Hello,

We build automation for press lines and sell it through regional dealers, whose fitters also service it. Our customers move large sheet pressings from one press to the next. For that we need a long-reach, six-axis robot arm that stands on a shelf by the presses. We expect to sell 120 a year.

It must carry 200 kg, gripper included, with the wrist centre 3,505 mm from the swing axis. The wrist must bear 1,274 N m about its roll axis and 2,156 N m about its bend axis, and bring 80 kg m² about the last axis up to speed in 0.3 s. We need 90°/s on the three main axes and 80, 80 and 160°/s at the wrist. The arm must swing through at least 270° and return to a point within ±1 mm. Some dies lie low, so the wrist centre must get 1.6 m below the shelf.

The shelf bears an arm of 3,500 kg at most. It has twelve M24 anchors, three at each corner, at 380/380, 320/380 and 380/320 mm from the swing axis. Our grippers fit a 40 mm spigot with nine M10 screws on a 100 mm circle. They need 34 signal wires and two 3/8 air lines, brought as far as the elbow. Power comes from our 200 V three-phase cabinet.

The air carries drawing oil and scale, and the line runs two shifts. A dealer's fitter must be able to change any motor on site, and no dealer keeps gas-charging gear.

The arm without its cabinet should cost us no more than €60,000 to build. We are machine builders with a jobbing foundry nearby. It won't pour solid slabs over 80 mm thick, and we have no gear grinder, so ground teeth go to an outside shop.

Regards,
Head of product, press automation

## Design

**Full reach and the low die**

The shoulder stands 550 mm ahead of the swing axis and 740 above the shelf. The lower arm is 1,100 long. The forearm hangs from the elbow, offset by 250, and is 2,135 long to the wrist centre. With the lower arm level and the forearm swung out by 53°, the reach is 550 + 1,100 + 250 cos 53° + 2,135 sin 53° = 3,505.5 mm.

Offset and forearm together measure 2,150. With a level lower arm the wrist gets only 2,150 − 740 = 1,410 below the shelf, which misses the low dies. The lower arm therefore dips 25° below level, which brings the wrist to 1,875 below.

**Keeping the elbow's motor at the shoulder**

An elbow motor and its reducer weigh 198 kg. At the elbow they would put 198 × 9.81 × 1.1 = 2.1 kN m on the lower arm's drive, which has only about 1.6 to spare. Instead both drives face each other across the shoulder. The right one turns a crank, and a link rod carries its motion to a 500 mm lever on the elbow housing.

The crank also carries two weights, about 260 kg together. At full reach, payload and wrist (367 kg) pull with 367 × 9.81 × 1.86 = 6.7 kN m about the elbow, and the weights give back about 1.7. The drive is rated at 48 × 198.6 × 0.8 = 7,600 N m. If the whole 2,156 N m of wrist moment also points outward there, I estimate that the drive reaches its rating.

The price of the linkage is rod force. At the sharpest fold, 70°, the drive's peak gives 18,900 / (0.5 × cos 70°) = 110 kN. One crossed roller bearing between the two hubs lets each hub steady the other.

**Springs for the lower arm**

I estimate that arm and payload ask up to 9,800 N m of the lower arm's drive. That is beyond both the motor's 7,600 and the reducer's 8,800.

- To relieve the drive as much, a weight 0.7 m behind the shoulder would have to be about 550 kg. That is more than twice the balancer, and would bring the arm close to 3,500 kg.
- A gas spring needs charging, which the dealers can't do.

Three nested coil springs do the work. With the arm level they are squeezed by 248 mm: 96 N/mm × 248 = 23.8 kN, on a lever of 0.189 m, makes 4.5 kN m. I estimate that the worst holding torque, now with the arm 25 to 30° up, falls to 6,000 N m. The middle spring is wound the other way. A jack screw through the end cap holds the springs while the rod's eye is pinned.

**Swinging round the cables**

Seventeen leads and hoses rise through the swing axis, so its reducer is hollow and the motor stands beside it. Meshed straight with the centre gear, the pinion would lie 165 mm from the axis, and the motor's pedestal, 108 to each side, would stand over the cable tube's ring. An idler moves the motor out to 456 mm.

The train gives 91/19 × 41 = 196:1, with 7,500 N m rated and 18,700 at peak. Payload and wrist alone make 367 × 3.505² = 4,500 kg m², which the peak brings to 90°/s in 0.38 s. The arms lengthen that. A block in the base and a sleeved pin in the head stop the swing beyond ±150°.

**A forearm with its motors behind the elbow**

Three wrist motors at the wrist would add 36 kg where the elbow's drive has least to spare. They stand above the elbow instead and drive three concentric shafts down the forearm.

Their wheels shrink towards the top: 67, 61 and 55 teeth. Each pinion passes the wheels above its own by 2 mm or more, so any motor lifts out alone. Ball bearings steady the inner shafts. The fastest turns at 2,660 rpm, and I estimate the first whirl at 4,500 or more.

The forearm is a Ø220 tube with a 12 mm wall at its upper end. Folded back by 70°, payload, wrist and full wrist moment put 367 × 9.81 × 1.84 × sin 70° + 2,156 = 8,400 N m on it there, or 22 MPa in the plain tube and under 30 between the screws' pockets. Ductile iron yields at over 200, so strength doesn't set its size. Its main joint has eight M12 screws drawn to 65 kN. It stays shut to 8 × 65 kN × 36 mm = 19 kN m.

**Torque at the wrist**

- **Roll:** a 14 N m motor through 67/38 × 125, at 80 % efficiency, gives 2,470 N m rated, against 1,274.
- **Bend:** two spur pairs, a mitre pair and a 93:1 reducer give 2,480, against 2,156 and an estimated 80 from the hand's own weight. The reducer itself is rated at 2,450.
- **Twist:** two spur pairs, two mitre pairs and a 47:1 reducer give 1,230. The load needs 80 × 2.793 / 0.3 = 745. With the train's own inertia I estimate 17 N m at the motor, of 20 at peak.

Every motor stays under its 3,000 rpm at the speeds asked, the shoulder's at 15 × 198.6 = 2,979. Shafts float in hardened splines, and shims set the mitre gears.

**Iron, plate and bought drives**

At 120 a year, patterns pay. Welded boxes would need cutting, fixturing and stress relief before any machining, so the price aim settles the links as sand castings: a cast iron base and twelve ductile iron pieces. They need draft, stock on every seat and, where they are hollow, cores. The counterweights are 100 mm thick, so they are flame-cut plate.

The shoulder covers, the motor plate and the panels are laser-cut. Spur gears are hobbed from 16MnCr5 and case-hardened, and an outside shop grinds their flanks. Motors, cycloidal reducers, mitre sets and bearings are bought, with only two motor sizes. Three pivots use the same pin and the same sleeve.

**Leads, hoses and earth**

From the head the wrist's leads make a slack loop, enter the lower arm's hub, are gripped at both its ends and cross the elbow near its axis. A 37-pole socket and two air ports end on the elbow housing. The lower arm has no motor to earth it, so it gets its own earth lead.

**Building and servicing it**

Base and swing reducer come first, then the head. Lower arm, balancer and crank go in between the cheeks as one, and the shoulder reducers slide in from outside. The wrist is built on the bench and slid on to its splines. The finished forearm is then hoisted into the lower arm's fork, and link rod and weights follow. Before any motor but the swing's comes off, whatever it holds up must be slung or propped, as the brake leaves with it.

**Check against the brief**

- **Payload, 200 kg:** to be tested at full reach with the full wrist moment, where the elbow's drive is at its rating or just past it. First that torque must be worked out from the final masses, and the crank's weights enlarged if it passes 7,600 N m. With the load's centre under the wrist it is met there too, as the drive then holds 2,156 N m less.
- **Reach:** met, 3,505 mm. **Depth:** met, 1,875 mm. **Swing:** met, 300°.
- **Wrist moments and inertia:** the drives meet them; the bend joint's bearing is to be tested in hard moves before release, and until then such moves must be limited. With 0.5 g on top in two directions, I estimate 11.8 kN on the bend trunnion's bearing. A thin ball bearing on its 60 mm nose has a static rating of only 11.4, so a needle bearing runs there, for which I estimate over 30. The nose is hardened and ground as its raceway.
- **Speeds:** met by gearing. Acceleration times are to be tested.
- **Repeatability, ±1 mm:** to be tested.
- **Mass:** met, 3,100 kg.
- **Anchors, gripper face, wires, air and 200 V:** met, with twelve holes at the places asked, a 40 mm spigot, nine M10 on 100 mm, 37 poles, two 3/8 ports and 200 V motors.
- **Oil, scale and two shifts:** bearings and gear rooms are sealed; life and motor heat to be worked out for the press cycle, then tested.
- **Motor changes without gas gear:** met.
- **€60,000:** not costed; the parts list must be priced before release. Castings, plate weights and shared motors and pins serve it.
- **Foundry and gear limits:** met; the only slabs over 80 mm are flame-cut, and the grinding goes out.

Other weak spots: the balancer's right trunnion moves by an estimated 0.7 mm under full pull and the left by 0.1, so the balancer skews slightly. Its eye bearing must be confirmed for that 0.1°, or the right bracket stiffened. The eye bearings must be confirmed for 110 kN, and the swing reducer's own bearings for the arm's overturning moment. The swing's stop pin is renewed after a crash. Large castings are deburred by hand.

design.py (build123d, millimetres) builds the pieces and their assembly, and ends with product, the parts list, where each made piece names the folder of its shop programs. Its other words: bodies: what moves as one, the first standing still; joins: how the copies of a body hold; joints: a tree, each at 0 in the pose drawn; loops: pins that close a linkage; couples: gears, screws, belts and cables; springs: their two ends; cables: drawn only; order: each copy with the way it comes from, and how far; show: about six seconds of the product at work; stands: false if it is held, hung or bolted down; mounted: what a wall, door or bench holds; yearly: how many are made in a year; spec: the ratings, loads, sizes and flows of such a product; drives: what moves each axis; tools: tool points with their payload; tolerances: datums, sizes and fits that matter, by piece. Part 1 of 5:

FILE: design.py
"""Six-axis shelf robot for press tending: 200 kg, 3,505 reach. Links are drawn with X forward, Y to the robot's left and Z up."""

import math
from collections import namedtuple
from functools import cache

from build123d import *


# ---------------------------------------------------------------- skeleton and pose
SHOULDER_X, SHOULDER_Z = 550, 740
ARM_LENGTH, LEVER = 1100, 500
ELBOW_OFFSET, FOREARM_LENGTH, HAND_LENGTH = 250, 2135, 255
SWING_POSE, UPPER_POSE = -18, 27
SWING_RANGE, LOWER_RANGE, UPPER_RANGE = (-150, 150), (-25, 122), (-70, 53)
ROLL_RANGE, BEND_RANGE, TWIST_RANGE = (-360, 360), (-120, 120), (-360, 360)
FOLD_RANGE, OVERRUN = (-UPPER_RANGE[1], 70), 0.3  # the lower arm ahead of the upper arm, least at full reach; the buffers stand this far beyond each range

# ---------------------------------------------------------------- allowances
DRAFT, STOCK, LEAD_IN = 1, 3, 0.5
SLIP, SEAT, SHRINK = 0.04, 0.012, 0.08  # play of a sliding fit; a k5 bearing seat; the grip of a thin bush or a large hub
HEADROOM = 9  # every cut starts this far above its face
# Pieces that are too large to tumble have their cut edges broken by hand before they are painted; the edges are drawn sharp

# ISO 4762 screws: pitch, head, key, clearance hole, counterbore
Thread = namedtuple("Thread", "pitch head key clear sink")
METRIC = {3: Thread(0.5, 5.5, 2.5, 3.4, 6.5), 4: Thread(0.7, 7, 3, 4.5, 8), 5: Thread(0.8, 8.5, 4, 5.5, 10), 6: Thread(1, 10, 5, 6.6, 11),
          8: Thread(1.25, 13, 6, 9, 14), 10: Thread(1.5, 16, 8, 11, 18), 12: Thread(1.75, 18, 10, 13.5, 20), 16: Thread(2, 24, 14, 17.5, 26),
          20: Thread(2.5, 30, 17, 22, 33), 24: Thread(3, 36, 19, 26, 40)}

# What is cut into a piece. way: where the face looks; at: its coordinate; points lie on the other two axes, in the order X, Y, Z.
Holes = namedtuple("Holes", "way at points d depth kind pitch tilt", defaults=("drill", None, None))  # kind: drill, ream, sink or tap; tilt: the frame of a slanted face
Bore = namedtuple("Bore", "way at centre steps cored", defaults=(0,))  # steps: (diameter, depth), widest first
Spigot = namedtuple("Spigot", "way at centre d height outside cored")
Flat = namedtuple("Flat", "way at outline deep", defaults=(0,))
Pocket = namedtuple("Pocket", "way at outline deep")  # milled from the solid
Undercut = namedtuple("Undercut", "way at centres d width")  # the back of a flange, faced by a disc cutter that comes in from the side
Groove = namedtuple("Groove", "way at centres d width")  # for a circlip in a bore; at: its outer flank
Keyseat = namedtuple("Keyseat", "key d z")  # on the +X side of a shaft

Bolts = namedtuple("Bolts", "size length grip points")
Key = namedtuple("Key", "width height length sunk hub")  # DIN 6885
Gear = namedtuple("Gear", "module teeth z0 z1")
Tube = namedtuple("Tube", "d wall top bottom")
Bearing = namedtuple("Bearing", "name bore outside width")
# (first z, (diameter, to z), ...); grooves: (diameter, z, width); corner: the first edge's radius; funnel: tapers of 1 in so many lead into the narrowest bore
Turned = namedtuple("Turned", "outer inner grooves corner funnel", defaults=(None, (), 0, 0))


def polar(radius, angle, centre=(0, 0)):
    return centre[0] + radius * math.cos(math.radians(angle)), centre[1] + radius * math.sin(math.radians(angle))


def ring(diameter, count, start=0, centre=(0, 0)):
    return [polar(diameter / 2, start + 360 * k / count, centre) for k in range(count)]


def corners(x, y, centre=(0, 0)):
    return [(centre[0] + i * x, centre[1] + j * y) for i, j in ((1, 1), (-1, 1), (-1, -1), (1, -1))]


def pilot(diameter):
    """A spigot that slides into a milled recess."""
    return diameter - (0.18 if diameter > 300 else 0.12)


def tight(diameter):
    """A ground seat that a hub is pressed on: twice IT6 over size."""
    return round(diameter + 0.01 * diameter ** (1 / 3), 3)


def housed(bearing):
    """The N7 bore that grips an outer ring."""
    return bearing.outside - 0.015


def clearance(bolts, way, at, depth=None):
    return Holes(way, at, bolts.points, METRIC[bolts.size].clear, depth or bolts.grip + 2)


def counterbores(bolts, way, at):
    return Holes(way, at, bolts.points, METRIC[bolts.size].sink, bolts.size + 1, "sink")


def spot_faces(holes, d):
    """Seats for heads, sunk into the cast skin over the mouths of holes."""
    return holes._replace(at=holes.at + (STOCK if holes.way[0] == "+" else -STOCK), d=d, depth=STOCK, kind="sink", pitch=None)


def tapped(bolts, way, at, depth=None):
    return Holes(way, at, bolts.points, bolts.size, depth or math.ceil(bolts.length - bolts.grip + 1.5 * METRIC[bolts.size].pitch), "tap")


def ports(axis, at, point, depth):
    """A grease inlet and its outlet, on opposite sides."""
    return [Holes(way + axis, side * at, [point], 10, depth, "tap", PLUG_PITCH) for way, side in (("+", 1), ("-", -1))]


def zero_hole(way, at, point):
    # Each joint has a reamed hole in both of its links; a two-pin gauge enters them at the joint's zero, where its encoder is set
    return Holes(way, at, [point], 4, 5, "ream")


# ---------------------------------------------------------------- outlines
def chain(arcs):
    """A face from arcs (start, middle or None, end) joined by straight lines."""
    points, edges = [p for arc in arcs for p in arc if p], []
    if sum(a[0] * b[1] - a[1] * b[0] for a, b in zip(points, points[1:] + points[:1])) < 0:
        arcs = [arc[::-1] for arc in arcs[::-1]]
    for (start, middle, end), following in zip(arcs, arcs[1:] + arcs[:1]):
        if middle:
            edges.append(Edge.make_three_point_arc(start, middle, end))
        if math.dist(end, following[0]) > 1e-6:
            edges.append(Edge.make_line(end, following[0]))
    return Face(Wire(edges))


def rounded(points, radius=0):
    """A polygon of corners (x, y) or (x, y, radius)."""
    arcs = []
    for before, corner, after in zip(points[-1:] + points[:-1], points, points[1:] + points[:1]):
        here, r = Vector(corner[:2]), corner[2] if len(corner) > 2 else radius
        a, b = ((Vector(p[:2]) - here).normalized() for p in (before, after))
        half = math.radians(a.get_angle(b)) / 2
        start, end = (tuple(here + v * (r / math.tan(half))) for v in (a, b))
        arcs.append((start, tuple(here + (a + b).normalized() * (r / math.sin(half) - r)) if r else None, end))
    return chain(arcs)


def oblong(x0, x1, y0, y1, radius=0):
    return rounded([(x0, y0), (x1, y0), (x1, y1), (x0, y1)], radius)


def belt(circles):
    """The outline that wraps circles (x, y, radius) anticlockwise; a negative radius is a hollow."""
    normals = [math.degrees(math.atan2(b[1] - a[1], b[0] - a[0]) - math.acos((a[2] - b[2]) / math.dist(a[:2], b[:2]))) for a, b in zip(circles, circles[1:] + circles[:1])]
    arcs = []
    for (x, y, r), first, last in zip(circles, normals[-1:] + normals[:-1], normals):
        sweep = (last - first) % 360 if r > 0 else -((first - last) % 360)
        arcs.append(tuple(polar(r, first + sweep * f, (x, y)) for f in (0, 0.5, 1)))
    return chain(arcs)


def disc(diameter, centre=(0, 0)):
    return Face(Wire.make_circle(diameter / 2, Plane(origin=centre)))


def stations(steps, inside, sharp=0, funnel=0):
    """The (radius, z) corners along stepped diameters, with a lead-in at every edge."""
    ends, sizes = [steps[0], *(z for _, z in steps[1:])], [d / 2 for d, _ in steps[1:]]
    side, points = -1 if inside else 1, []
    for k, r in enumerate(sizes):
        for z, way, other in ((ends[k], 1, k - 1), (ends[k + 1], -1, k + 1)):
            drop = side * (r - sizes[other]) if 0 <= other < len(sizes) else 9
            c = min(LEAD_IN, drop) if r and 2 * r != sharp and drop > 0.15 and ends[k + 1] - ends[k] > 1.5 else 0
            c, run = (drop, funnel * drop) if funnel and r == min(sizes) else (c, c)
            points += [(r - side * c, z), (r, z + way * run)][::way] if c else [(r, z)]
    return [p for p, q in zip(points, [None] + points) if not q or math.dist(p, q) > 1e-6]


def half_section(points):
    return Plane.XZ * rounded(points)


def section_of(turned, sharp=0):
    outside = stations(turned.outer, False, sharp)
    if turned.corner:
        outside[:2] = [(outside[1][0], outside[0][1], turned.corner)]
    inside = stations(turned.inner, True, funnel=turned.funnel) if turned.inner else [(0, outside[0][1]), (0, outside[-1][1])]
    while len(inside) > 2 and inside[0][0] == inside[1][0] == 0 and inside[2][0] == 0:
        inside.pop(1)
    return half_section(outside + inside[::-1])


def gear_outline(gear, socket=False):
    """Involute teeth of 20 degrees, the first on +X, a little longer than the blank; or the socket that takes them as a spline."""
    pitch = gear.module * gear.teeth / 2
    base, root, tip = pitch * math.cos(math.radians(20)), pitch - (0.9 if socket else 1.25) * gear.module, pitch + (1.2 if socket else 1.1) * gear.module
    involute = lambda r: math.degrees(math.tan(a := math.acos(min(base / r, 1))) - a)
    half = lambda r: 90 / gear.teeth - math.degrees(BACKLASH * gear.module / 2 / pitch) * (not socket) + involute(pitch) - involute(r)
    blend = 0.38 * gear.module if root + gear.module / 2 < base else 0  # the hob's tip radius, at the foot of a radial flank
    foot = [(root + up * blend, half(root) + math.degrees(out * blend / root)) for up, out in ((0, 1.05), (0.37, 0.35))]
    flank, arcs = [*foot, *((r, half(r)) for r in (max(root, base), pitch, tip))], []
    for k in range(gear.teeth):
        rising, falling = ([polar(r, 360 * k / gear.teeth + side * a) for r, a in flank] for side in (-1, 1))
        arcs += [(rising[0], blend and rising[1], rising[2 if blend else 0]), tuple(rising[2:]), tuple(falling[:1:-1]), (falling[2 if blend else 0], blend and falling[1], falling[0])]
    return chain(arcs)


def blank_size(gear):
    return gear.module * (gear.teeth + 2)


def eased(rows, step):
    """Rows at even steps of their first size, on curves that pass through the given ones and never overshoot them."""
    rates = [[(v - u) / (b[0] - a[0]) for u, v in zip(a, b)] for a, b in zip(rows, rows[1:])]
    slopes = [rates[0], *([2 * p * q / (p + q) if p * q > 0 else 0 for p, q in zip(a, b)] for a, b in zip(rates, rates[1:])), rates[-1]]
    count, out = round((rows[-1][0] - rows[0][0]) / step), []
    for i in range(count + 1):
        x = rows[0][0] + (rows[-1][0] - rows[0][0]) * i / count
        k = max(j for j in range(len(rates)) if rows[j][0] <= x + 1e-9)
        h = rows[k + 1][0] - rows[k][0]
        t = (x - rows[k][0]) / h
        out.append([(1 + 2 * t) * (1 - t) ** 2 * a + t * (1 - t) ** 2 * h * p + t * t * (3 - 2 * t) * b + t * t * (t - 1) * h * q
                    for a, b, p, q in zip(rows[k], rows[k + 1], slopes[k], slopes[k + 1])])
    return out


def beam_section(x, y0, y1, z0, z1, radius):
    """A box section across X whose sides lean in from the parting at z = 0."""
    lean = math.tan(math.radians(1.5 * DRAFT))
    return Plane.YZ.offset(x) * rounded([(y1, 0, 0), (y1 - z1 * lean, z1), (y0 + z1 * lean, z1), (y0, 0, 0), (y0 - z0 * lean, z0), (y1 + z0 * lean, z0)], radius)


# ---------------------------------------------------------------- features
WAYS = {"+X": Vector(1, 0, 0), "-X": Vector(-1, 0, 0), "+Y": Vector(0, 1, 0), "-Y": Vector(0, -1, 0), "+Z": Vector(0, 0, 1), "-Z": Vector(0, 0, -1)}
ACROSS = {"X": Plane.YZ, "Y": Plane.XZ, "Z": Plane.XY}


def spot(way, at, point=(0, 0)):
    u, v = point
    return Vector({"X": (at, u, v), "Y": (u, at, v), "Z": (u, v, at)}[way[-1]])


def seat(way, at, point=(0, 0)):
    """A place on a face, with its z out of the face."""
    return Plane(spot(way, at, point), x_dir=(0, 1, 0) if way[1] == "X" else (1, 0, 0), z_dir=WAYS[way]).location


def laid(outline, axis, at):
    return Pos(spot(axis, at)) * (ACROSS[axis] * outline)


def prism(outline, axis, start, end, mode=Mode.ADD):
    extrude(laid(outline, axis, start), end - start, dir=WAYS["+" + axis], mode=mode)


def barrel(diameter, axis, start, end, centre=(0, 0), mode=Mode.ADD):
    prism(disc(diameter, centre), axis, start, end, mode)


def draft_solid(outline, axis, parting, end, edge=0, taper=DRAFT):
    """An outline drawn from the parting with draft, its far edge rounded."""
    with BuildPart() as slab:
        extrude(outline, abs(end - parting), taper=taper)
        if edge:
            fillet(slab.faces().sort_by(Axis.Z)[-1].edges(), edge)
    upright = (end > parting) == (axis != "Y")
    return laid(slab.solid() if upright else slab.solid().mirror(Plane.XY), axis, parting)


def drafted(outline, axis, parting, *ends, edge=0, taper=DRAFT, mode=Mode.ADD):
    add([draft_solid(outline, axis, parting, end, edge, taper) for end in ends], mode=mode)


def blend(shell, axis, at, radius):
    """Rounds the foot of whatever stands on a flat face."""
    floors = [f for f in shell.faces().filter_by(GeomType.PLANE) if abs(abs(f.normal_at().dot(WAYS["+" + axis])) - 1) < 1e-6 and abs(f.center().dot(WAYS["+" + axis]) - at) < 1e-4]
    fillet([edge for floor in floors for wire in floor.inner_wires() for edge in wire.edges()], radius)


def spun(points, place=Location(), mode=Mode.ADD):
    revolve(place * half_section(points), Axis.Z.located(place), mode=mode)


def diameter_at(steps, z):
    return next(d for d, end in steps[1:] if z < end)


def in_bore(turned, diameter, z):
    """Whether a groove is cut from inside."""
    return bool(turned.inner) and diameter - diameter_at(turned.inner, z) < diameter_at(turned.outer, z) - diameter


def turn(turned, gear=None):
    revolve(section_of(turned, gear and blank_size(gear)), Axis.Z)
    for diameter, z, width in turned.grooves:
        prism(disc(diameter) if in_bore(turned, diameter, z) else disc(max(d for d, _ in turned.outer[1:]) + 1) - disc(diameter), "Z", z, z + width, Mode.SUBTRACT)
    if gear:
        hob(gear)


def hob(gear):
    prism(disc(blank_size(gear) + 8) - gear_outline(gear), "Z", gear.z0 - 1, gear.z1 + 1, Mode.SUBTRACT)


def spline_core(spline):
    """The diameter of the nose that leads a spline in, and of the neck that its hob runs out in."""
    return spline.module * (spline.teeth - 3)


def spline_socket(spline, z0, z1):
    """Inner teeth, with a relief or a plain mouth at each end."""
    prism(gear_outline(spline, True), "Z", z0, z1, Mode.SUBTRACT)
    wide, narrow = blank_size(spline) / 2 + LEAD_IN, spline_core(spline) / 2
    for z, way in ((z0, 1), (z1, -1)):
        spun([(0, z), (wide, z), (wide, z + way * SOCKET_MOUTH), (narrow, z + way * (SOCKET_MOUTH + 1)), (0, z + way * (SOCKET_MOUTH + 1))], mode=Mode.SUBTRACT)


def key_outline(key, z):
    return belt([(0, z + side * (key.length - key.width) / 2, key.width / 2) for side in (-1, 1)])


def keyway(key, bore, z0, z1):
    prism(oblong(0, bore / 2 + key.hub, -key.width / 2, key.width / 2), "Z", z0, z1, Mode.SUBTRACT)


def fixed_key(key, shaft, z0, z1):
    """The key that a bought unit brings on its shaft."""
    prism(oblong(shaft / 2 - key.sunk, shaft / 2 - key.sunk + key.height, -key.width / 2, key.width / 2), "Z", z0, z1)


def pitch_of(holes):
    return holes.pitch or METRIC[holes.d].pitch


def drilled_depth(holes):
    return holes.depth + {"tap": 3 * pitch_of(holes) if holes.kind == "tap" else 0, "ream": 2}.get(holes.kind, 0)


def drill_size(holes):
    if holes.kind != "tap":
        return holes.d - (0.2 if holes.d < 13 else 0.5) * (holes.kind == "ream")
    core = holes.d - pitch_of(holes)
    return round(core + 0.01, 1) if core < 13 else round(2 * core) / 2


def lead_ins(bore):
    """The steps of a bore that get a chamfer: (diameter, depth of the shoulder)."""
    return [(d, top) for (wide, top), (d, deep) in zip(bore.steps, bore.steps[1:]) if wide - d >= 6 and deep - top >= 3 and top < 45]


def mouths(*cuts):
    """Where holes open, each with its z out of the face."""
    return [(holes.tilt or Location()) * seat(holes.way, holes.at, p) for holes in cuts for p in holes.points]


def cutter(cut):
    """The room that a cut takes away."""
    if isinstance(cut, (Flat, Pocket)):
        return [Solid.extrude(laid(cut.outline, cut.way[1], cut.at), WAYS[cut.way] * (cut.deep + HEADROOM))]
    if isinstance(cut, (Undercut, Groove)):
        return [Solid.extrude(laid(disc(cut.d, p), cut.way[1], cut.at), WAYS[cut.way] * -cut.width) for p in cut.centres]
    if isinstance(cut, Keyseat):
        return [Solid.extrude(laid(key_outline(cut.key, cut.z), "X", cut.d / 2 - cut.key.sunk), WAYS["+X"] * HEADROOM)]
    if isinstance(cut, Spigot):
        r = cut.d / 2
        points = [(0, 0), (r - LEAD_IN, 0), (r, -LEAD_IN), (r, -cut.height), (cut.outside / 2, -cut.height), (cut.outside / 2, HEADROOM), (0, HEADROOM)]
    else:
        steps = cut.steps if isinstance(cut, Bore) else [(cut.d, cut.depth), (drill_size(cut), drilled_depth(cut))][:1 + (cut.kind in ("tap", "ream"))]
        points, top = [(0, HEADROOM)], -HEADROOM
        for d, deep in steps:
            chamfered = isinstance(cut, Bore) and (d, top) in lead_ins(cut)
            points += [*([(d / 2 + LEAD_IN, -top), (d / 2, -top - LEAD_IN)] if chamfered else [(d / 2, -top)]), (d / 2, -deep)]
            top = deep
        points.append((0, -top))
    tool = Solid.revolve(half_section(points), 360, Axis.Z)
    return [place * tool for place in (mouths(cut) if isinstance(cut, Holes) else [seat(cut.way, cut.at, cut.centre)])]


def machine(cuts):
    for cut in cuts:
        add(cutter(cut), mode=Mode.SUBTRACT)


def threads(cuts):
    """The tapped holes of a bought unit."""
    return [{"male": False, "d": c.d, "pitch": pitch_of(c), "from": spot(c.way, c.at, p), "to": spot(c.way, c.at, p) - WAYS[c.way] * c.depth}
            for c in cuts if isinstance(c, Holes) and c.kind == "tap" for p in c.points]


def male(d, pitch, start, end):
    return [{"male": True, "d": d, "pitch": pitch, "from": start, "to": end}]


# ---------------------------------------------------------------- standard parts
# After hardening, a gear shop grinds the flanks of all spur gears to ISO grade 6, and they run in a bath of fluid gear grease; the routes hob them to that size
BACKLASH = 0.03  # of the module, off each gear's teeth
KEY_5, KEY_6, KEY_8 = Key(5, 5, 14, 3, 2.3), Key(6, 6, 16, 3.5, 2.8), Key(8, 5, 16, 3.1, 2.2)
LONG_KEY = KEY_5._replace(length=28)
# Where a shaft floats in a socket, it has a hardened, flank-centred involute spline on the basic rack of ISO 53, packed with moly paste; the sockets are ordered to suit.
# At the drives' peaks the flanks bear 10 MPa at most
HOB_RUN_OUT, COLLAR_RUN_OUT, SOCKET_MOUTH = 12, 18, 2
KEY_12, KEY_20 = Key(12, 8, 55, 5, 3.3), Key(20, 12, 35, 7.5, 4.9)
IDLER_BEARING = Bearing("double-row ball bearing 3208", 40, 80, 30.2)
PINION_BEARING = Bearing("double-row ball bearing 3005", 25, 47, 16)
HUB_BEARING = Bearing("sealed crossed roller bearing CRBH 15025 A UU", 150, 210, 25)  # both rings are in one piece and need no clamping flange; it passes up to 80 kN between the two hubs
EYE_BEARING = Bearing("sealed double-row roller bearing SL04 5008 PP", 40, 68, 38)
BALL_JOINT, BALL_D, BALL_WIDTH = Bearing("maintenance-free spherical plain bearing GE40 UK-2RS", 40, 62, 22), 53, 28
ELBOW_BEARING = Bearing("taper roller bearing 32016", 80, 125, 29)
ROLL_TOP_BEARING = Bearing("thin ball bearing 61916 C4", 80, 110, 16)  # both rings of the roll shaft's two bearings are tight; the clearance that is left also takes up the shaft's growth
ROLL_MID_BEARING = Bearing("thin ball bearing 61915-2RS C4", 75, 105, 16)
BEND_TOP_BEARING = Bearing("thin ball bearing 61910-2RS C4", 50, 72, 12)
TWIST_TOP_BEARING = Bearing("thin ball bearing 61905-2RS C4", 25, 42, 9)
BEND_STEADY_BEARING = Bearing("thin ball bearing 61809-2RS", 45, 58, 7)
TWIST_STEADY_BEARING = Bearing("thin ball bearing 61805-2RS", 25, 37, 7)
NECK_BEARING = Bearing("double-row ball bearing 3010-2RS", 50, 80, 23)
SLEEVE_BEARING = Bearing("double-row ball bearing 3906", 30, 47, 13)
NEEDLE_BEARING = Bearing("drawn cup needle bearing HK3512", 35, 42, 12)
CROSS_BEARING = Bearing("BEARING 6002", 15, 32, 9)
BODY_BEARING = Bearing("drawn cup needle bearing HK6012", 60, 68, 12)  # it bears no thrust; the bend reducer holds the bend body sideways
STEM_BEARING = Bearing("double-row ball bearing 3205", 25, 52, 20.6)
ELBOW_SEAL, ROLL_SEAL, BEND_SEAL, TWIST_SEAL, BODY_SEAL, WIPER = (100, 125, 12), (78, 100, 10), (60, 75, 8), (30, 44, 7), (60, 80, 7), (40, 50, 7)  # shaft, bore, width
SEAL_GRIP = 0.2  # of a rubber case in its bore
PLUG_PITCH, PLUG_SEAT = 1, 18  # grease plugs and nipples are M10 x 1; each gear room and each reducer has an inlet and an outlet
BUFFER = (45, 30)  # urethane takes a creeping overrun; a crash crushes it, and the iron behind it holds
CLINCH_HOLE, GROMMET_HOLE, GROMMET_BORE, GROMMET_GRIP = 5.4, 64, 52, 1.6  # the grip outlasts a cored hole's scatter
DOWEL = (10, 30)
TOOLING_HOLE = 9  # holds a casting on the machine, and drains it

# ---------------------------------------------------------------- base
FOOT, PLATE, FOOT_PAD, RELIEF = 860, 24, 45, 4
BASE_FLATS, BASE_BODY, BASE_TOP, NECK = 606, 168, 200, 546
BOX_X, BOX_WIDTH, BOX_TOP = -500, 475, 250
ANCHORS = [p for x, y in ((380, 380), (320, 380), (380, 320)) for p in corners(x, y)]  # M24 anchor bolts
BASE_DOWELS = [(-410, 350), (410, -350)]
BASE_TOOLING = [(375, 0), (0, 375), (0, -375), (-200, 375), (-200, -375)]
# The swing's stop: a block sunk in the base meets a sleeved pin in the head at 163 degrees. In a crash the pin bends, at 10 kN m, and is renewed
STOP_RADIUS, STOP_SIZE, STOP_SUNK, STOP_CORNER = 335, (60, 120, 57), 12, 12
STOP_BOLTS = Bolts(16, 65, 40, [(0, 38), (0, -38)])
SWING_CASE_BOLTS = Bolts(16, 70, 45, ring(500, 24, 7.5))
PANEL_Z, PANEL_SIZE, PANEL_T, BOX_OPENING = 128, (470, 232), 4, (416, 178)
GASKET_FREE, GASKET_T, GASKET_SPACER = 6, 4, 10  # foam, squeezed by a third down to its spacers
FLOOR_BOSS, LUG = 50, (12, 1.5, 24)  # an earth lug's width, thickness and reach
BAR_BOLTS, EARTH_BOLT = Bolts(6, 14, PANEL_T, [(-170, 105), (-170, -105)]), Bolts(6, 12, LUG[1], [(-125, 155)])
PANEL_BOLTS = Bolts(6, 20, PANEL_T + GASKET_T, [*corners(224, 104), (0, 104), (0, -104), (224, 0), (-224, 0)])
BASE_CUTS = [
    *(Flat("-Z", 0, oblong(x - 115, x + 115, y - 115, y + 115, 12)) for x, y in corners(335, 335)),
    Bore("+Z", BASE_TOP, (0, 0), [(556, 0), (460, 52)], 454),
    Flat("+Z", BOX_TOP, oblong(-STOP_RADIUS - 54, -STOP_RADIUS + 54, -90, 90, 12)),
    Pocket("+Z", BOX_TOP - STOP_SUNK, Pos(-STOP_RADIUS, 0) * oblong(-STOP_SIZE[0] / 2 - 0.1, STOP_SIZE[0] / 2 + 0.1, -STOP_SIZE[1] / 2 - 0.1, STOP_SIZE[1] / 2 + 0.1, STOP_CORNER), STOP_SUNK),
    *(Holes(way, side * (BASE_FLATS / 2 - 1), [(x, 88)], 16, 14, "tap", tilt=Rot(0, 0, -side * angle)) for way, side in (("+Y", 1), ("-Y", -1)) for x, angle in ((-89, 0), (-54, 45))),  # for transport brackets
    Holes("+Z", FOOT_PAD, ANCHORS, 28, FOOT_PAD + 5),
    Holes("+Z", FOOT_PAD, BASE_DOWELS, 12, FOOT_PAD + 5, "ream"),
    Holes("+Z", PLATE, BASE_TOOLING, TOOLING_HOLE, PLATE + 2),
    tapped(SWING_CASE_BOLTS, "+Z", BASE_TOP), tapped(EARTH_BOLT._replace(points=BAR_BOLTS.points + EARTH_BOLT.points), "+Z", FLOOR_BOSS),
    tapped(STOP_BOLTS._replace(points=[(x - STOP_RADIUS, y) for x, y in STOP_BOLTS.points]), "+Z", BOX_TOP - STOP_SUNK),
    tapped(PANEL_BOLTS._replace(points=[(y, z + PANEL_Z) for y, z in PANEL_BOLTS.points]), "-X", BOX_X)]
STOP_CUTS = [clearance(STOP_BOLTS, "+Z", STOP_SIZE[2], STOP_SIZE[2] + 2), counterbores(STOP_BOLTS, "+Z", STOP_SIZE[2]), zero_hole("-X", -STOP_SIZE[0] / 2, (0, 45))]

# connector panel: Han 24B and Han 16A bulkhead housings, a JL05-2A28 round socket and two 3/8 air unions
Socket = namedtuple("Socket", "flange window screws places")
POWER_SOCKET = Socket((43, 140), (35, 112), (16, 65), [(58, -16), (120, -16), (182, -16)])
SIGNAL_SOCKET = Socket((30, 98), (24, 72), (9, 43), [(-48, -28), (2, -28)])
USER_FLANGE, USER_HOLE, USER_SCREWS = 51, 40, 19.85
BASE_USER_AT, BASE_AIR_AT, AIR_THREAD, AIR_HOLE = (-35, 58), [(-95, 58), (-145, 58)], (16.662, 1.337), 17.2  # G 3/8
EARTH_AT, EARTH_STUD = (58, 66), (6, 16)
SOCKET_BOLTS = Bolts(4, 8, 4, [p for s in (POWER_SOCKET, SIGNAL_SOCKET) for at in s.places for p in corners(*s.screws, at)] + corners(USER_SCREWS, USER_SCREWS, BASE_USER_AT))
BOARD_AT, BOARD_SIZE, BOARD_T, BOARD_HOLES, STANDOFF = (-140, -50), (90, 56), 1.6, corners(40, 23), (4.2, 12)
BOARD_POINTS = [(x + BOARD_AT[0], y + BOARD_AT[1]) for x, y in BOARD_HOLES]
BOARD_PLUGS, PLUG_HEIGHT = {"J1": (-24, -18), "J2": (-8, -18), "J3": (30, -9), "J4": (30, 9)}, 7  # pack, spare pack, main encoders, wrist encoders
BATTERY_AT, BATTERY_SIZE = (-140, 12), (60, 36, 20)
BATTERY_BOLTS = Bolts(4, 6, 2, [(BATTERY_AT[0] + s * 37, BATTERY_AT[1]) for s in (1, -1)])
PANEL_CUTS = [tapped(SOCKET_BOLTS, "+Z", PANEL_T, 6), tapped(BATTERY_BOLTS, "+Z", PANEL_T, 6), Holes("+Z", PANEL_T, [EARTH_AT], EARTH_STUD[0], 6, "ream"),
              Holes("+Z", PANEL_T, BOARD_POINTS, STANDOFF[0], 6, "ream")]

# ---------------------------------------------------------------- servo motors, from the mounting face
Motor = namedtuple("Motor", "flange thick pilot body stator brake encoder length shaft reach bolts power signal")
BIG = Motor(180, 20, (114.3, 3.2), 174, 290, 340, 126, 411, 42, 113, Bolts(12, 40, 20, ring(200, 4, 45)), (250, 120, 58), (380, 84, 24))
SMALL = Motor(130, 12, (110, 6), 128, 108, 150, 84, 192, 22, 79, Bolts(8, 25, 12, ring(145, 4, 45)), (82, 82, 30), (171, 54, 16))  # sockets: z, reach, thread
SHAFT_SHOULDER = 2  # beyond a motor's pilot
SHROUD_HALF, SHROUD_T, SHROUD_Z, SHROUD_HOLE, SHROUD_SLOT = 97, 2, (6, BIG.brake + 2), 130, 44
SHROUD_CORNER = 16  # rolled, as so deep a channel would strike the brake's ram
SHROUD_BOLTS = Bolts(6, 12, SHROUD_T, [(0, 45), (0, 270)])
FAN, FAN_T, FAN_Z, FAN_HOLE, GUARD_T = 140, 25, (98, 243), 132, 2
FAN_BOLTS = Bolts(4, 35, FAN_T + GUARD_T, corners(62.25, 62.25))
BIG_PADS = [tapped(SHROUD_BOLTS, way, side * (SHROUD_HALF - SHROUD_T)) for way, side in (("+Y", 1), ("-Y", -1))]
SHROUD_CUTS = [Holes("+X", SHROUD_HALF, [(y, z + at) for at in FAN_Z for y, z in FAN_BOLTS.points], CLINCH_HOLE, 4)]

# ---------------------------------------------------------------- swing bearing: the head's skirt hangs over the reducer's ribbed case
SKIRT, SKIRT_WALL, SKIRT_BOTTOM = 660, 22, 302
SWING_RIBS, SWING_FLUTE = 534, 38

# ---------------------------------------------------------------- swing drive
HEAD_BOTTOM, SWING_FACE, FLOOR, CASE_SEAT, CASE_TOP, SWING_MOTOR_Z = 320, 325, 365, 460, 470, 820
SWING_RATIO, SWING_MOTOR_ANGLE = 41, -72
CENTRE_GEAR, IDLER_GEAR, SWING_PINION = (Gear(3, teeth, 388, 423) for teeth in (91, 97, 19))
IDLER_X = CENTRE_GEAR.module * (CENTRE_GEAR.teeth + IDLER_GEAR.teeth) / 2
PINION_X = IDLER_X + IDLER_GEAR.module * (IDLER_GEAR.teeth + SWING_PINION.teeth) / 2
SWING_OUT_BOLTS = Bolts(16, 70, FLOOR - SWING_FACE, [polar(185, SWING_MOTOR_ANGLE + a + b) for a in (60, 180, 300) for b in range(-25, 26, 10)])  # in three groups, between the reducer's cranks; the idler lies over a gap
SWING_CASE = Turned((172, (pilot(460), BASE_TOP), (540, 245), (SWING_RIBS, 316)), (172, (420.1, 195), (440.1, 290), (420.1, 316)))
SWING_OUTPUT = Turned((176, (pilot(420), 195.05), (440, 289.95), (pilot(420), SWING_FACE)), (176, (152.1, 230), (172.1, 280), (152.1, SWING_FACE)))
SWING_INPUT = Turned((200, (152, 230.05), (172, 279.95), (152, CENTRE_GEAR.z0), (140 + SHRINK, CENTRE_GEAR.z1)), (200, (116, CENTRE_GEAR.z1)))
SWING_OUTPUT_CUTS = [tapped(SWING_OUT_BOLTS, "+Z", SWING_FACE)]
SWING_DRAIN = [Holes("-Y", -SWING_RIBS / 2, [(0, 280)], 10, 49, "tap", PLUG_PITCH)]
STOP_PIN_D, STOP_SEAT, STOP_SLEEVE, STOP_BOSS = 55, 78, (75, 40), (100, 400)
STOP_PIN = Turned((BOX_TOP + 8, (STOP_PIN_D - SLIP, SKIRT_BOTTOM + STOP_SEAT)))
STOP_PIN_BOLT = Bolts(12, 45, STOP_BOSS[1] - SKIRT_BOTTOM - STOP_SEAT, [(0, 0)])
STOP_PIN_CUTS = [tapped(STOP_PIN_BOLT, "+Z", SKIRT_BOTTOM + STOP_SEAT)]
CENTRE_BLANK = Turned((CENTRE_GEAR.z0, (blank_size(CENTRE_GEAR), CENTRE_GEAR.z1)), (CENTRE_GEAR.z0, (140, CENTRE_GEAR.z1)))
IDLER_Z = 390
IDLER_TOP = IDLER_Z + IDLER_BEARING.width
IDLER_BLANK = Turned((383, (110, IDLER_GEAR.z0), (blank_size(IDLER_GEAR), IDLER_GEAR.z1), (110, 426)), (383, (housed(IDLER_BEARING), IDLER_TOP), (70, 426)), [(83.5, IDLER_Z - 2.65, 2.65)])
# The gears run in a room that is cast into the head and passes under its right wall to the motor's pedestal. Its radii lie about centre gear, idler and pinion
GEAR_ROOM, GEAR_WALLS, GEAR_ROOM_Z, GEAR_WALLS_Z = (206, 156, 56), (236, 176, 78), (378, 438), (354, 458)
# The idler slides in from the middle. Its pin is borne in the room's roof and floor, and a screw from below draws it down on the bearing's inner ring
IDLER_NOSE, IDLER_HEAD, IDLER_SEAT, IDLER_SCREW_Z = 30, 54, 24, 339
IDLER_PIN = Turned((IDLER_Z - IDLER_SEAT + 1, (IDLER_NOSE - SLIP / 2, IDLER_Z + 1), (IDLER_BEARING.bore - SLIP / 2, IDLER_TOP), (50, GEAR_ROOM_Z[1] - 2), (IDLER_HEAD - SLIP, GEAR_WALLS_Z[1])))
IDLER_BOLT = Bolts(12, 50, IDLER_PIN.outer[0] - IDLER_SCREW_Z, [(0, 0)])
IDLER_PIN_CUTS = [tapped(IDLER_BOLT, "-Z", IDLER_PIN.outer[0])]
PINION_CAP, PINION_FOOT = (PINION_BEARING.outside, 7), GEAR_ROOM_Z[0] - PINION_BEARING.width
PINION_D = 65  # the pinion is cut on its shaft, with a neck for the hob to run out in
PINION_SHAFT = Turned((PINION_FOOT, (PINION_BEARING.bore + SEAT, GEAR_ROOM_Z[0]), (32, SWING_PINION.z0), (blank_size(SWING_PINION), SWING_PINION.z1), (PINION_D, 814)),
                      (PINION_FOOT, (0, SWING_MOTOR_Z - BIG.reach - 0.2), (BIG.shaft + SLIP, 814)), [(48, SWING_PINION.z1, 30)])
PINION_KEYWAY = (755, 814)
SET_SCREW, PINION_SET_Z = (6, 8), 790
PINION_SHAFT_CUTS = [Holes("+Y", PINION_D / 2, [(0, PINION_SET_Z)], SET_SCREW[0], 14, "tap")]
TUBE_BOLTS, TUBE_RING = Bolts(5, 20, 8, ring(134, 4, 45)), 152
CABLE_TUBE = Tube(110, 5, CASE_TOP + 14, 160)
IDLER_AT, PINION_AT = (polar(x, SWING_MOTOR_ANGLE) for x in (IDLER_X, PINION_X))
CASE_D, CASE_T, CASE_MOUTH = 476, CASE_TOP - CASE_SEAT, 408  # the gear case's lid, and the opening under it
CASE_BOLTS, CASE_PLUGS = Bolts(8, 20, CASE_T, ring(444, 12, 15)), [polar(160, a) for a in (135, 225)]
TIE_AT, TIE_Z, HEAD_EARTH_AT = (130, 20), 515, (165, -25)  # on the lid: the bar that the arm's leads are tied to, and the lug of the arm's earth lead
TIE_SPACER = (6.3, 16, TIE_Z - CASE_TOP)
TIE_BOLTS = Bolts(6, 60, PANEL_T + TIE_SPACER[2], [(TIE_AT[0], TIE_AT[1] + y) for _, y in BAR_BOLTS.points])
CASE_CUTS = [*(tapped(bolts, "+Z", CASE_T, CASE_T + 2) for bolts in (TUBE_BOLTS, TIE_BOLTS, EARTH_BOLT._replace(points=[HEAD_EARTH_AT]))), Holes("+Z", CASE_T, CASE_PLUGS, 10, CASE_T + 2, "tap", PLUG_PITCH)]


def train_outline(centre, idler, pinion):
    return belt([(0, 0, centre), (*IDLER_AT, idler), (*PINION_AT, pinion), (*IDLER_AT, idler)])


# ---------------------------------------------------------------- head and shoulder drives; y runs out from the middle on each side
SHOULDER = (SHOULDER_X, SHOULDER_Z)
HEAD_HALF, HEAD_INNER, HEAD_WALL, HEAD_REAR, HEAD_TOP, HEAD_CORNER, CHEEK_R = 408, 300, 22, -337, 770, 70, 256
FIELD, FIELD_DEPTH, FIELD_SLOPE = oblong(-215, 275, 500, 730, 45), 18, 35  # sunk into each side
PEDESTAL, PEDESTAL_CORE = [(GEAR_WALLS_Z[1] - 8, 74, 66), (725, 74, 66), (790, 108, 30), (SWING_MOTOR_Z + STOCK, 108, 30)], 108  # heights, half widths and outer corners
HUB_FACE, OUTPUT_Y, CHEEK_SEAT, COVER_Y, COVER_T, COVER_D = 245, 240, 370, 410, 20, 480
SHOULDER_RATIO = 198.6
CHEEK_BOLTS = Bolts(12, 70, 47, ring(430, 24, 7.5))
HUB_BOLTS = Bolts(16, 170, 140, ring(280, 16, 11.25))
SHOULDER_CASE = Turned((250, (pilot(380), CHEEK_SEAT), (456, COVER_Y), (pilot(380), COVER_Y + 3.5)), (250, (330.1, 270), (350.1, 380), (330.1, COVER_Y + 3.5)))
SHOULDER_OUTPUT = Turned((OUTPUT_Y, (pilot(330), 270.05), (350, 379.95), (pilot(330), 397)), (OUTPUT_Y, (0, 270), (60.1, 300), (72.1, 340), (60.1, 397)))
SHOULDER_INPUT = Turned((280, (60, 300.05), (72, 339.95), (60, 422)), (280, (0, 312), (BIG.shaft + SLIP, 422)))
COVER_PLUGS = [polar(150, a) for a in (60, -60)]
COVER_CUTS = [Bore("-Z", 0, (0, 0), [(380, 4), (BIG.pilot[0], COVER_T + 0.5)], 108), clearance(CHEEK_BOLTS, "+Z", COVER_T, COVER_T + 2), counterbores(CHEEK_BOLTS, "+Z", COVER_T),
              tapped(BIG.bolts, "+Z", COVER_T, COVER_T + 2), Holes("+Z", COVER_T, COVER_PLUGS, 10, COVER_T, "tap", PLUG_PITCH)]
TRUNNION, BALANCER_Y, BALANCER_LEVER, EAR_R, BRACKET_T, BRACKET_GAP = (-100, 855), 150, 190, 48, 40, 165
LEFT_BRACKET_BOLTS = Bolts(16, 55, 30, [(TRUNNION[0] + s * 85, BALANCER_Y + BRACKET_GAP + BRACKET_T / 2) for s in (1, -1)])
RIGHT_BRACKET_BOLTS = Bolts(16, 110, 80, [(x, BALANCER_Y - BRACKET_GAP - BRACKET_T / 2) for x in (-319, -286)])
# The right bracket stands on a boss of the rear wall; a gusset ties that boss to the right wall's top flange, so that the springs' pull does not skew the balancer
BRACKET_BOSS_X, BRACKET_BOSS_Y, GUSSET_X, GUSSET_Z, GUSSET_BLEND = -269, (-66, -2), -180, (735, 760), 40
POST_Y, POST_TOP, POST_EYE_X, LUG_T = (395, 455), 1000, -280, 45
POST_BOLTS = Bolts(16, 70, LUG_T, [(x, 434) for x in (-210, -282)])
GLAND_THREAD, GLAND_FACE, BOSS_D = (36, 1.5), HEAD_HALF + 4, 64
LEFT_GLAND, RIGHT_GLAND, SWING_GLAND = GLANDS = [Holes(way, side * GLAND_FACE, [p], GLAND_THREAD[0], 70, "tap", GLAND_THREAD[1]) for way, side, p in (("+Y", 1, (305, 467)), ("-Y", -1, (365, 467)), ("-Y", -1, (-60, 570)))]
REAR_EYE = Holes("+Z", HEAD_TOP + 10, [(-270, -345)], 24, 50, "tap")
# The robot is hoisted at four points of the head: the two eyes at the rear take a fifth of its weight, and two M24 swivel hoist rings of 4 t, screwed into the front lugs for the lift, the rest
FRONT_LUG_X, HOIST_POINTS, REAR_RIB = 842, [(350, 738), (-350, 738)], (-356, 376)
# The arms' stops: the balancer's ear lands on a post at the lower arm's upper end, and two dogs on the crank meet a ledge at the upper arm's ends
STOP_Y, LEDGE = 214, (-30, 20, -212)  # the ledge's faces and top, from the shoulder axis
EAR_STOP = polar(BALANCER_LEVER, 90 + LOWER_RANGE[1] + OVERRUN, SHOULDER)
STOP_POST = Holes("+Z", EAR_STOP[1] - EAR_R - BUFFER[1], [(EAR_STOP[0], STOP_Y)], 10, 20, "tap")
HEAD_TOOLING = Holes("+Z", FLOOR - 5, [polar(274, a) for a in (-14, 30, 65, 100, 135, 165, 228)], TOOLING_HOLE, 42)
SWING_LAND = 330  # the head bears on its reducer from here outward
IDLER_SCREW_SEAT = Bore("-Z", IDLER_SCREW_Z, IDLER_AT, [(32, 0)])
HEAD_CUTS = [
    Bore("-Z", SWING_FACE, (0, 0), [(413, 0)], SWING_LAND), Bore("-Z", HEAD_BOTTOM, (0, 0), [(420, SWING_FACE - HEAD_BOTTOM)], 414),
    Bore("-Z", SKIRT_BOTTOM, (STOP_RADIUS, 0), [(STOP_PIN_D, STOP_SEAT)], STOP_PIN_D - 2 * STOCK),
    Bore("-Z", GEAR_WALLS_Z[0], PINION_AT, [(PINION_BEARING.outside, GEAR_ROOM_Z[0] - GEAR_WALLS_Z[0] + 1)], PINION_BEARING.outside - 2 * STOCK),
    IDLER_SCREW_SEAT, Bore("+Z", STOP_BOSS[1], (STOP_RADIUS, 0), [(36, 0)]),
    Bore("+Z", CASE_SEAT, (0, 0), [(CASE_D + 10, 0)], CASE_MOUTH), Bore("+Z", FLOOR, (0, 0), [(CASE_MOUTH - 8, 0)], SWING_LAND),
    *(Bore(hole.way, hole.at, hole.points[0], [(BOSS_D + 4, 0)]) for hole in (REAR_EYE, *GLANDS)),
    *(Pocket("+Y", y - 16, oblong(x - 24, x + 24, HEAD_TOP - LUG_T - 24, HEAD_TOP - LUG_T, 11), 44) for x, y in POST_BOLTS.points),  # the seats of the post's screws
    Bore("+Z", GEAR_WALLS_Z[1], IDLER_AT, [(IDLER_HEAD, GEAR_WALLS_Z[1] - GEAR_ROOM_Z[1] + 1)], IDLER_HEAD - 2 * STOCK),
    Bore("+Z", IDLER_Z, IDLER_AT, [(IDLER_HEAD - 2, 0), (IDLER_NOSE, IDLER_SEAT)]),
    Flat("+Z", SWING_MOTOR_Z, Pos(PINION_AT) * oblong(-114, 114, -114, 114, 50)), Bore("+Z", SWING_MOTOR_Z, PINION_AT, [(BIG.pilot[0], 6)], PEDESTAL_CORE),
    Flat("+Z", HEAD_TOP, oblong(-345, 40, 290, 475, 12)), Flat("+Z", HEAD_TOP, oblong(-350, -240, -105, 15, 12)),
    *(Bore(way, side * CHEEK_SEAT, SHOULDER, [(460, 0), (380, 20)], 374) for way, side in (("+Y", 1), ("-Y", -1))),
    *(tapped(CHEEK_BOLTS._replace(points=ring(430, 24, 7.5, SHOULDER)), way, side * CHEEK_SEAT) for way, side in (("+Y", 1), ("-Y", -1)))]
HEAD_HOLES = [clearance(SWING_OUT_BOLTS, "+Z", FLOOR), clearance(POST_BOLTS, "+Z", HEAD_TOP), clearance(STOP_PIN_BOLT._replace(points=[(STOP_RADIUS, 0)]), "+Z", STOP_BOSS[1]),
              clearance(IDLER_BOLT._replace(points=[IDLER_AT]), "-Z", IDLER_SCREW_Z), REAR_EYE, *GLANDS, STOP_POST, Holes("+X", FRONT_LUG_X - 5, HOIST_POINTS, 24, 44, "tap"),
              tapped(CASE_BOLTS, "+Z", CASE_SEAT), tapped(BIG.bolts._replace(points=ring(200, 4, 45 + SWING_MOTOR_ANGLE, PINION_AT)), "+Z", SWING_MOTOR_Z),
              tapped(LEFT_BRACKET_BOLTS, "+Z", HEAD_TOP, 36), tapped(RIGHT_BRACKET_BOLTS, "+Z", HEAD_TOP),
              zero_hole("-X", REAR_RIB[0], (0, REAR_RIB[1])), *(zero_hole("+Z", SHOULDER_Z + CHEEK_R - 5, (SHOULDER_X, y)) for y in (315, -315))]
POST_OUTLINE = rounded([(-318, HEAD_TOP, 0), (-172, HEAD_TOP, 0), (-172, 935, 58), (-245, 935, 11), (-245, POST_TOP, 4), (-315, POST_TOP, 4)])
POST_CUTS = [tapped(POST_BOLTS, "-Z", HEAD_TOP), Holes("+Z", POST_TOP, [(POST_EYE_X, sum(POST_Y) / 2)], 24, 42, "tap")]

# ---------------------------------------------------------------- pivots of the link rod and the balancer, from the middle of the eye
EYE_HALF, FORK_GAP, FORK_HALF, PIN_SHANK, PIN_HEAD, PIN_COLLAR = 30, 34, 67, 52, 62, 47
PIN_CORE = PIN_SHANK - 2 * STOCK
# The screw clamps pin, inner ring and sleeve into one solid stack. The sleeve is pressed into its ear and the pin floats in the other, so the fork is not drawn together
EYE_RING = EYE_BEARING.width / 2
EYE_PIN = Turned((-FORK_HALF - 10, (PIN_HEAD, -FORK_HALF - 0.5), (PIN_SHANK - SLIP, -EYE_HALF - 1), (PIN_COLLAR, -EYE_RING), (EYE_BEARING.bore - SLIP / 2, 47)), (-FORK_HALF - 10, (13.5, 47)))
EYE_SLEEVE = Turned((EYE_RING, (PIN_COLLAR, EYE_HALF + 1), (tight(PIN_SHANK), FORK_HALF), (PIN_HEAD, FORK_HALF + 10)), (EYE_RING, (EYE_BEARING.bore + SLIP, 50), (0, FORK_HALF + 10)))
EYE_BOLT = Bolts(12, 150, FORK_HALF + 60, [(0, 0)])
EYE_SLEEVE_CUTS = [Holes("+Z", FORK_HALF + 10, EYE_BOLT.points, EYE_BOLT.size, FORK_HALF - 40, "tap")]


def eye_bores(centre, face, cored):
    return [Bore("+Y", EYE_HALF, centre, [(face, 0), (housed(EYE_BEARING), EYE_HALF + EYE_RING)], cored), Bore("-Y", -EYE_HALF, centre, [(face, 0), (60, EYE_HALF - EYE_RING + 1)], cored)]


def nipple_holes(radius, points):
    """They lead to the grease groove of an eye's bearing."""
    return Holes("+Z", radius, points, 10, radius - EYE_BEARING.outside / 2 + 1, "tap", PLUG_PITCH)


def fork_bores(centre, y, face, sunk=0, through=False):
    """The spot faces and bores of a fork's ears: each from its own side, or both through from one."""
    ear = (PIN_SHANK, sunk + FORK_HALF - FORK_GAP + 1)
    near, far = ([(PIN_SHANK, 2 * FORK_HALF + 1)], []) if through else ([ear], [(PIN_SHANK, ear[1] - sunk)])
    return [Bore("+Y", y + FORK_HALF + sunk, centre, [(face, sunk), *near], PIN_CORE), Bore("-Y", y - FORK_HALF, centre, [(face, 0), *far], PIN_CORE)]


# ---------------------------------------------------------------- balancer, along its axis from the trunnions
CAN, CAN_WALL, CAN_Z, CAN_BOSS, CAN_FRONT = 300, 12, (-205, 357), 262, 374
BALANCER_SPAN = math.dist(TRUNNION, (SHOULDER_X, SHOULDER_Z + BALANCER_LEVER))
BALANCER_TILT = math.degrees(math.atan2(SHOULDER_Z + BALANCER_LEVER - TRUNNION[1], SHOULDER_X - TRUNNION[0]))
Spring = namedtuple("Spring", "outer wire coils step")
NEST = OUTER_SPRING, MIDDLE_SPRING, INNER_SPRING = Spring(270, 25, 6.75, 0), Spring(214, 21, 8.7, 8), Spring(166, 17, 10.5, 16)  # the middle one is wound left-handed
SPRING_SEAT, SPRING_FREE = 347, 615  # of the outer spring; each is centred at both ends by the step that the next one stands on
SPRING_PILOTS = [spring.outer - 2 * spring.wire - 3 for spring in NEST]
BUSH = Bearing("graphite-plugged bronze bush", 40, 50, 40)
BUSH_Z = (CAN_BOSS, CAN_FRONT - BUSH.width - 10)
CAN_HEAD = Turned((CAN_BOSS, (70, SPRING_SEAT - 24), *((SPRING_PILOTS[k], SPRING_SEAT - NEST[k].step) for k in (2, 1, 0)), (CAN - 2 * CAN_WALL - 0.4, CAN_Z[1]), (CAN - 10, CAN_FRONT)),
                  (CAN_BOSS, (BUSH.outside, CAN_BOSS + BUSH.width), (44, BUSH_Z[1]), (BUSH.outside, CAN_FRONT)))
STUB = Turned((CAN / 2 - CAN_WALL + 1, (50 - 0.2, CAN / 2), (64, BRACKET_GAP - 4), (45, BRACKET_GAP), (BALL_JOINT.bore - SLIP / 2, BRACKET_GAP + BRACKET_T - 6)))
BALL_Z = BRACKET_GAP + 1 + BALL_WIDTH / 2  # the stubs float by 1 each way

EYE_TAIL, ROD_D, ROD_LENGTH, PISTON_T = 90, 40, 564, 20
PISTON_Z = BALANCER_SPAN - EYE_TAIL - ROD_LENGTH - PISTON_T
SPRING_FITTED = SPRING_SEAT - PISTON_Z
PISTON = Turned((-PISTON_T, (OUTER_SPRING.outer, 0), (SPRING_PILOTS[0], MIDDLE_SPRING.step), (SPRING_PILOTS[1], INNER_SPRING.step), (SPRING_PILOTS[2], PISTON_T + 8)),
                (-PISTON_T, (METRIC[20].sink, 0), (22, PISTON_T), (ROD_D + SLIP, PISTON_T + 8)))
PISTON_BOLT, EYE_STUD = Bolts(20, 50, PISTON_T, [(0, 0)]), (24, 70)  # held by its flats, the rod is drawn against the eye with 450 N m: 100 kN of preload against 31 kN of pull
ROD_FLATS = [Pocket(way, side * 18, oblong(-25, 25, 70, 100, 12), ROD_D / 2 - 18) for way, side in (("+X", 1), ("-X", -1))]
BALANCER_ROD_CUTS = [tapped(PISTON_BOLT, "-Z", 0), Holes("+Z", ROD_LENGTH, [(0, 0)], EYE_STUD[0], 40, "tap")]
# The cap is welded on and shuts the springs in; a jack screw through its plugged hole holds them while the eye is pinned or unpinned
CAP_END, CAP_FLOOR, JACK_THREAD = -243, -227, (20, 1.5)
CAP = Turned((CAP_END, (CAN + 8, CAN_Z[0] + 10)), (CAP_END, (0, CAP_FLOOR), (CAN - 2 * CAN_WALL, CAN_Z[0]), (CAN + 0.4, CAN_Z[0] + 10)), corner=20)
CAP_CUTS = [Holes("-Z", CAP_END, [(0, 0)], JACK_THREAD[0], CAP_FLOOR - CAP_END + 1, "tap", JACK_THREAD[1])]
CAN_CUTS = [Holes(way, side * CAN / 2, [(0, 0)], 50, 20, "sink") for way, side in (("+Y", 1), ("-Y", -1))]
BALANCER_EYE_OUTLINE = belt([(0, 0, EAR_R), (-62, 50, -25), (-EYE_TAIL + 5, 20, 5), (-EYE_TAIL + 5, -20, 5), (-62, -50, -25)])
BALANCER_NIPPLE = nipple_holes(EAR_R, [(0, 0)])
BALANCER_EYE_CUTS = [*eye_bores((0, 0), 80, 0), Holes("-X", -EYE_TAIL, [(0, 0)], EYE_STUD[0], 40, "tap"), BALANCER_NIPPLE]
LEFT_BRACKET_OUTLINE = rounded([(-210, HEAD_TOP, 0), (10, HEAD_TOP, 0), (10, 800, 4), (-38, 800, 11), (-58, 902, 41), (-142, 902, 41), (-162, 800, 11), (-210, 800, 4)])
RIGHT_BRACKET_OUTLINE = rounded([(-335, HEAD_TOP, 0), (-252, HEAD_TOP, 0), (-54, 812, 42), (-54, 902, 42), (-150, 902, 60), (-252, 850, 30), (-335, 850, 4)])
LEFT_BRACKET_Y, RIGHT_BRACKET_Y = BALANCER_Y + BRACKET_GAP, BALANCER_Y - BRACKET_GAP
BALL_SEAT = [(74, 0), (housed(BALL_JOINT), BALL_Z + BALL_JOINT.width / 2 - BRACKET_GAP), (56, BRACKET_T + 1)]
LEFT_BRACKET_CUTS = [Bore("-Y", LEFT_BRACKET_Y, TRUNNION, BALL_SEAT), clearance(LEFT_BRACKET_BOLTS, "+Z", HEAD_TOP + LEFT_BRACKET_BOLTS.grip)]
RIGHT_BRACKET_CUTS = [Bore("+Y", RIGHT_BRACKET_Y, TRUNNION, BALL_SEAT), clearance(RIGHT_BRACKET_BOLTS, "+Z", HEAD_TOP + RIGHT_BRACKET_BOLTS.grip)]

# ---------------------------------------------------------------- lower arm, from the shoulder axis
HUB_D, HUB_T, BARREL_D, HUB_SPLIT = 400, 57, 270, -12
ARM_WALL, ARM_CORNER, PRONG, CROTCH, ELBOW_EYE = 16, 22, (133, 195), 935, 180
ARM_ROWS = [  # x, right side, left side, bottom, top
    (20, -8, 212, -125, 120), (140, -8, 214, -158, 100), (270, -10, 214, -165, 68), (360, -28, 212, -165, 47), (470, -165, 206, -164, 42),
    (570, -190, 202, -160, 40), (800, -198, 208, -127, 38), (980, -196, 196, -98, 36), (1100, -190, 190, -78, 34)]
HATCH, HATCH_Z, HATCH_T = (420, 656, -55, 95), 50, 3
HATCH_BOLTS = Bolts(6, 16, HATCH_T, [(x, y) for x in (HATCH[0] + 10, (HATCH[0] + HATCH[1]) / 2, HATCH[1] - 10) for y in (HATCH[2] + 10, HATCH[3] - 10)])
ARM_EYE, ARM_EYE_Z = (522, 165), 58  # it lifts the lower arm alone, never the robot
ARM_EYE_HOLE = Holes("+Z", ARM_EYE_Z, [ARM_EYE], 20, 34, "tap")
BUFFER_AT, BUFFER_X, ARM_EARTH_AT = (100, -222), 165, (2, 0)
HUB_ENTRY, CROTCH_EXIT = (-138, (58, 0)), (CROTCH, (0, -27))  # where the harness enters and leaves
LEAD_PITCH, ARM_LEADS = 13.5, [12] * 3 + [7] * 3 + [12] * 3  # wrist power, wrist encoders, user cable and hoses
LEAD_GRID = [(LEAD_PITCH * i, LEAD_PITCH * j) for j in (-1, 0, 1) for i in (-1, 0, 1)]
ELBOW_SHIM = 1  # under each pin's flange, picked to set the preload of the taper bearings
ELBOW_BOLTS = Bolts(12, 30, 7 + ELBOW_SHIM, ring(132, 6, 30))
ARM_TOOLING = [(205, -210), (245, -185), (985, -55), (985, -15)]
ARM_CUTS = [
    Bore("+Y", HUB_FACE, (0, 0), [(490, 0), (330, HUB_FACE - OUTPUT_Y)], 200),
    Bore("-Y", HUB_SPLIT, (0, 0), [(280, 0), (HUB_BEARING.outside + SLIP, HUB_BEARING.width + 2)], HUB_BEARING.outside - 2 * STOCK),  # the outer ring floats, as the two reducers set the hubs apart
    *fork_bores((0, BALANCER_LEVER), BALANCER_Y, 66, HUB_FACE - BALANCER_Y - FORK_HALF),
    *(Bore(way, side * PRONG[1], (ARM_LENGTH, 0), [(186, 0), (100, PRONG[1] - PRONG[0] + 2)], 94) for way, side in (("+Y", 1), ("-Y", -1))),
    tapped(HUB_BOLTS, "+Y", OUTPUT_Y),
    *(tapped(ELBOW_BOLTS._replace(points=ring(132, 6, 30, (ARM_LENGTH, 0))), way, side * PRONG[1]) for way, side in (("+Y", 1), ("-Y", -1))),
    Holes("+Y", BUFFER_AT[0] + 24, ARM_TOOLING[:2], TOOLING_HOLE, 52), *(Holes(way, side * PRONG[1], ARM_TOOLING[2:], TOOLING_HOLE, 75) for way, side in (("+Y", 1), ("-Y", -1))),
    tapped(HATCH_BOLTS, "+Z", HATCH_Z), Pocket("+Y", ARM_EYE[1] - 27, oblong(ARM_EYE[0] - 38, ARM_EYE[0] + 38, ARM_EYE_Z, ARM_EYE_Z + 24, 11), 54), ARM_EYE_HOLE, Holes("-X", BUFFER_X, [BUFFER_AT], 10, 20, "tap"),
    tapped(EARTH_BOLT._replace(points=[ARM_EARTH_AT]), "-X", HUB_ENTRY[0]), zero_hole("+Z", BALANCER_LEVER + EAR_R, (0, 200))]

# ---------------------------------------------------------------- crank, counterweights and link rod
ROD_Y, BLADE_HALF, WEIGHT_GAP, WEIGHT_T = -88, 28, 45, 100
WEIGHT_BOLTS = Bolts(20, 220, WEIGHT_T + 2 * WEIGHT_GAP, [(-165, 715), (-112, 660), (-105, 850)])
ROD_HUMP, FOLDED = 174, FOLD_RANGE[1] + OVERRUN  # a buffer on the blade meets the rod's hump 20 degrees short of the dead centre
ROD_NECK, ROD_KNEE = 35, (130, -6)
HEEL_SLOPE = math.atan2(ROD_NECK + ROD_KNEE[1], ROD_KNEE[0])
# Just beyond full reach, the rod's sloping underside lands flat on a buffer on the floor of the crank's fork
ROD_HEEL, STRETCHED = (100, -ROD_NECK * math.cos(HEEL_SLOPE)), FOLD_RANGE[0] - OVERRUN + math.degrees(HEEL_SLOPE)
FORK_FLOOR, FORK_FLOOR_BACK = ([polar(s, STRETCHED, polar(ROD_HEEL[1] - BUFFER[1] - below, STRETCHED + 90, (0, LEVER))) for s in (66, 250)] for below in (0, 32))
BLADE_EDGE = [polar(s, FOLDED, polar(ROD_HUMP + BUFFER[1], FOLDED + 90, (0, LEVER))) for s in (300, 510)]
BLADE_OUTLINE = rounded([(0, -60, 0), (40, 420, 0), (-74, 520, 30), (*BLADE_EDGE[0], 100), (*BLADE_EDGE[1], 20), (-150, 1040, 30), (-325, 625, 40), (-290, 520, 60), (-262, 240, 120), (-120, -40, 0)])
DOGS = [(UPPER_RANGE[1] + OVERRUN, LEDGE[0] - BUFFER[1], -1), (UPPER_RANGE[0] - OVERRUN, LEDGE[1] + BUFFER[1], 1)]  # the crank's angle, the dog's face there, and the side that its back lies on
CRANK_BUFFERS = [*(Holes("+X" if back < 0 else "-X", x, [(-STOP_Y, LEDGE[2] - 24)], 10, 20, "tap", tilt=Rot(0, angle, 0)) for angle, x, back in DOGS),
                 Holes("-Z", ROD_HUMP + BUFFER[1], [(440, 0)], 10, 20, "tap", tilt=Pos(0, ROD_Y, LEVER) * Rot(0, -FOLDED, 0)),
                 Holes("+Z", ROD_HEEL[1] - BUFFER[1], [(ROD_HEEL[0], 0)], 10, 20, "tap", tilt=Pos(0, ROD_Y, LEVER) * Rot(0, -STRETCHED, 0))]
RIGHT_WEIGHT_OUTLINE = rounded([(-280, 535, 15), (-180, 590, 60), (90, 590, 25), (208, 985, 80), (120, 1075, 60), (-160, 1075, 45), (-342, 610, 15)])
LEFT_WEIGHT_OUTLINE = rounded([(-62, 565, 20), (72, 600, 25), (196, 975, 70), (160, 1062, 30), (-46, 1062, 10), (-48, 990, 12), (-94, 974, 12), (-190, 775, 30), (-190, 665, 20)])  # its heel clears the balancer
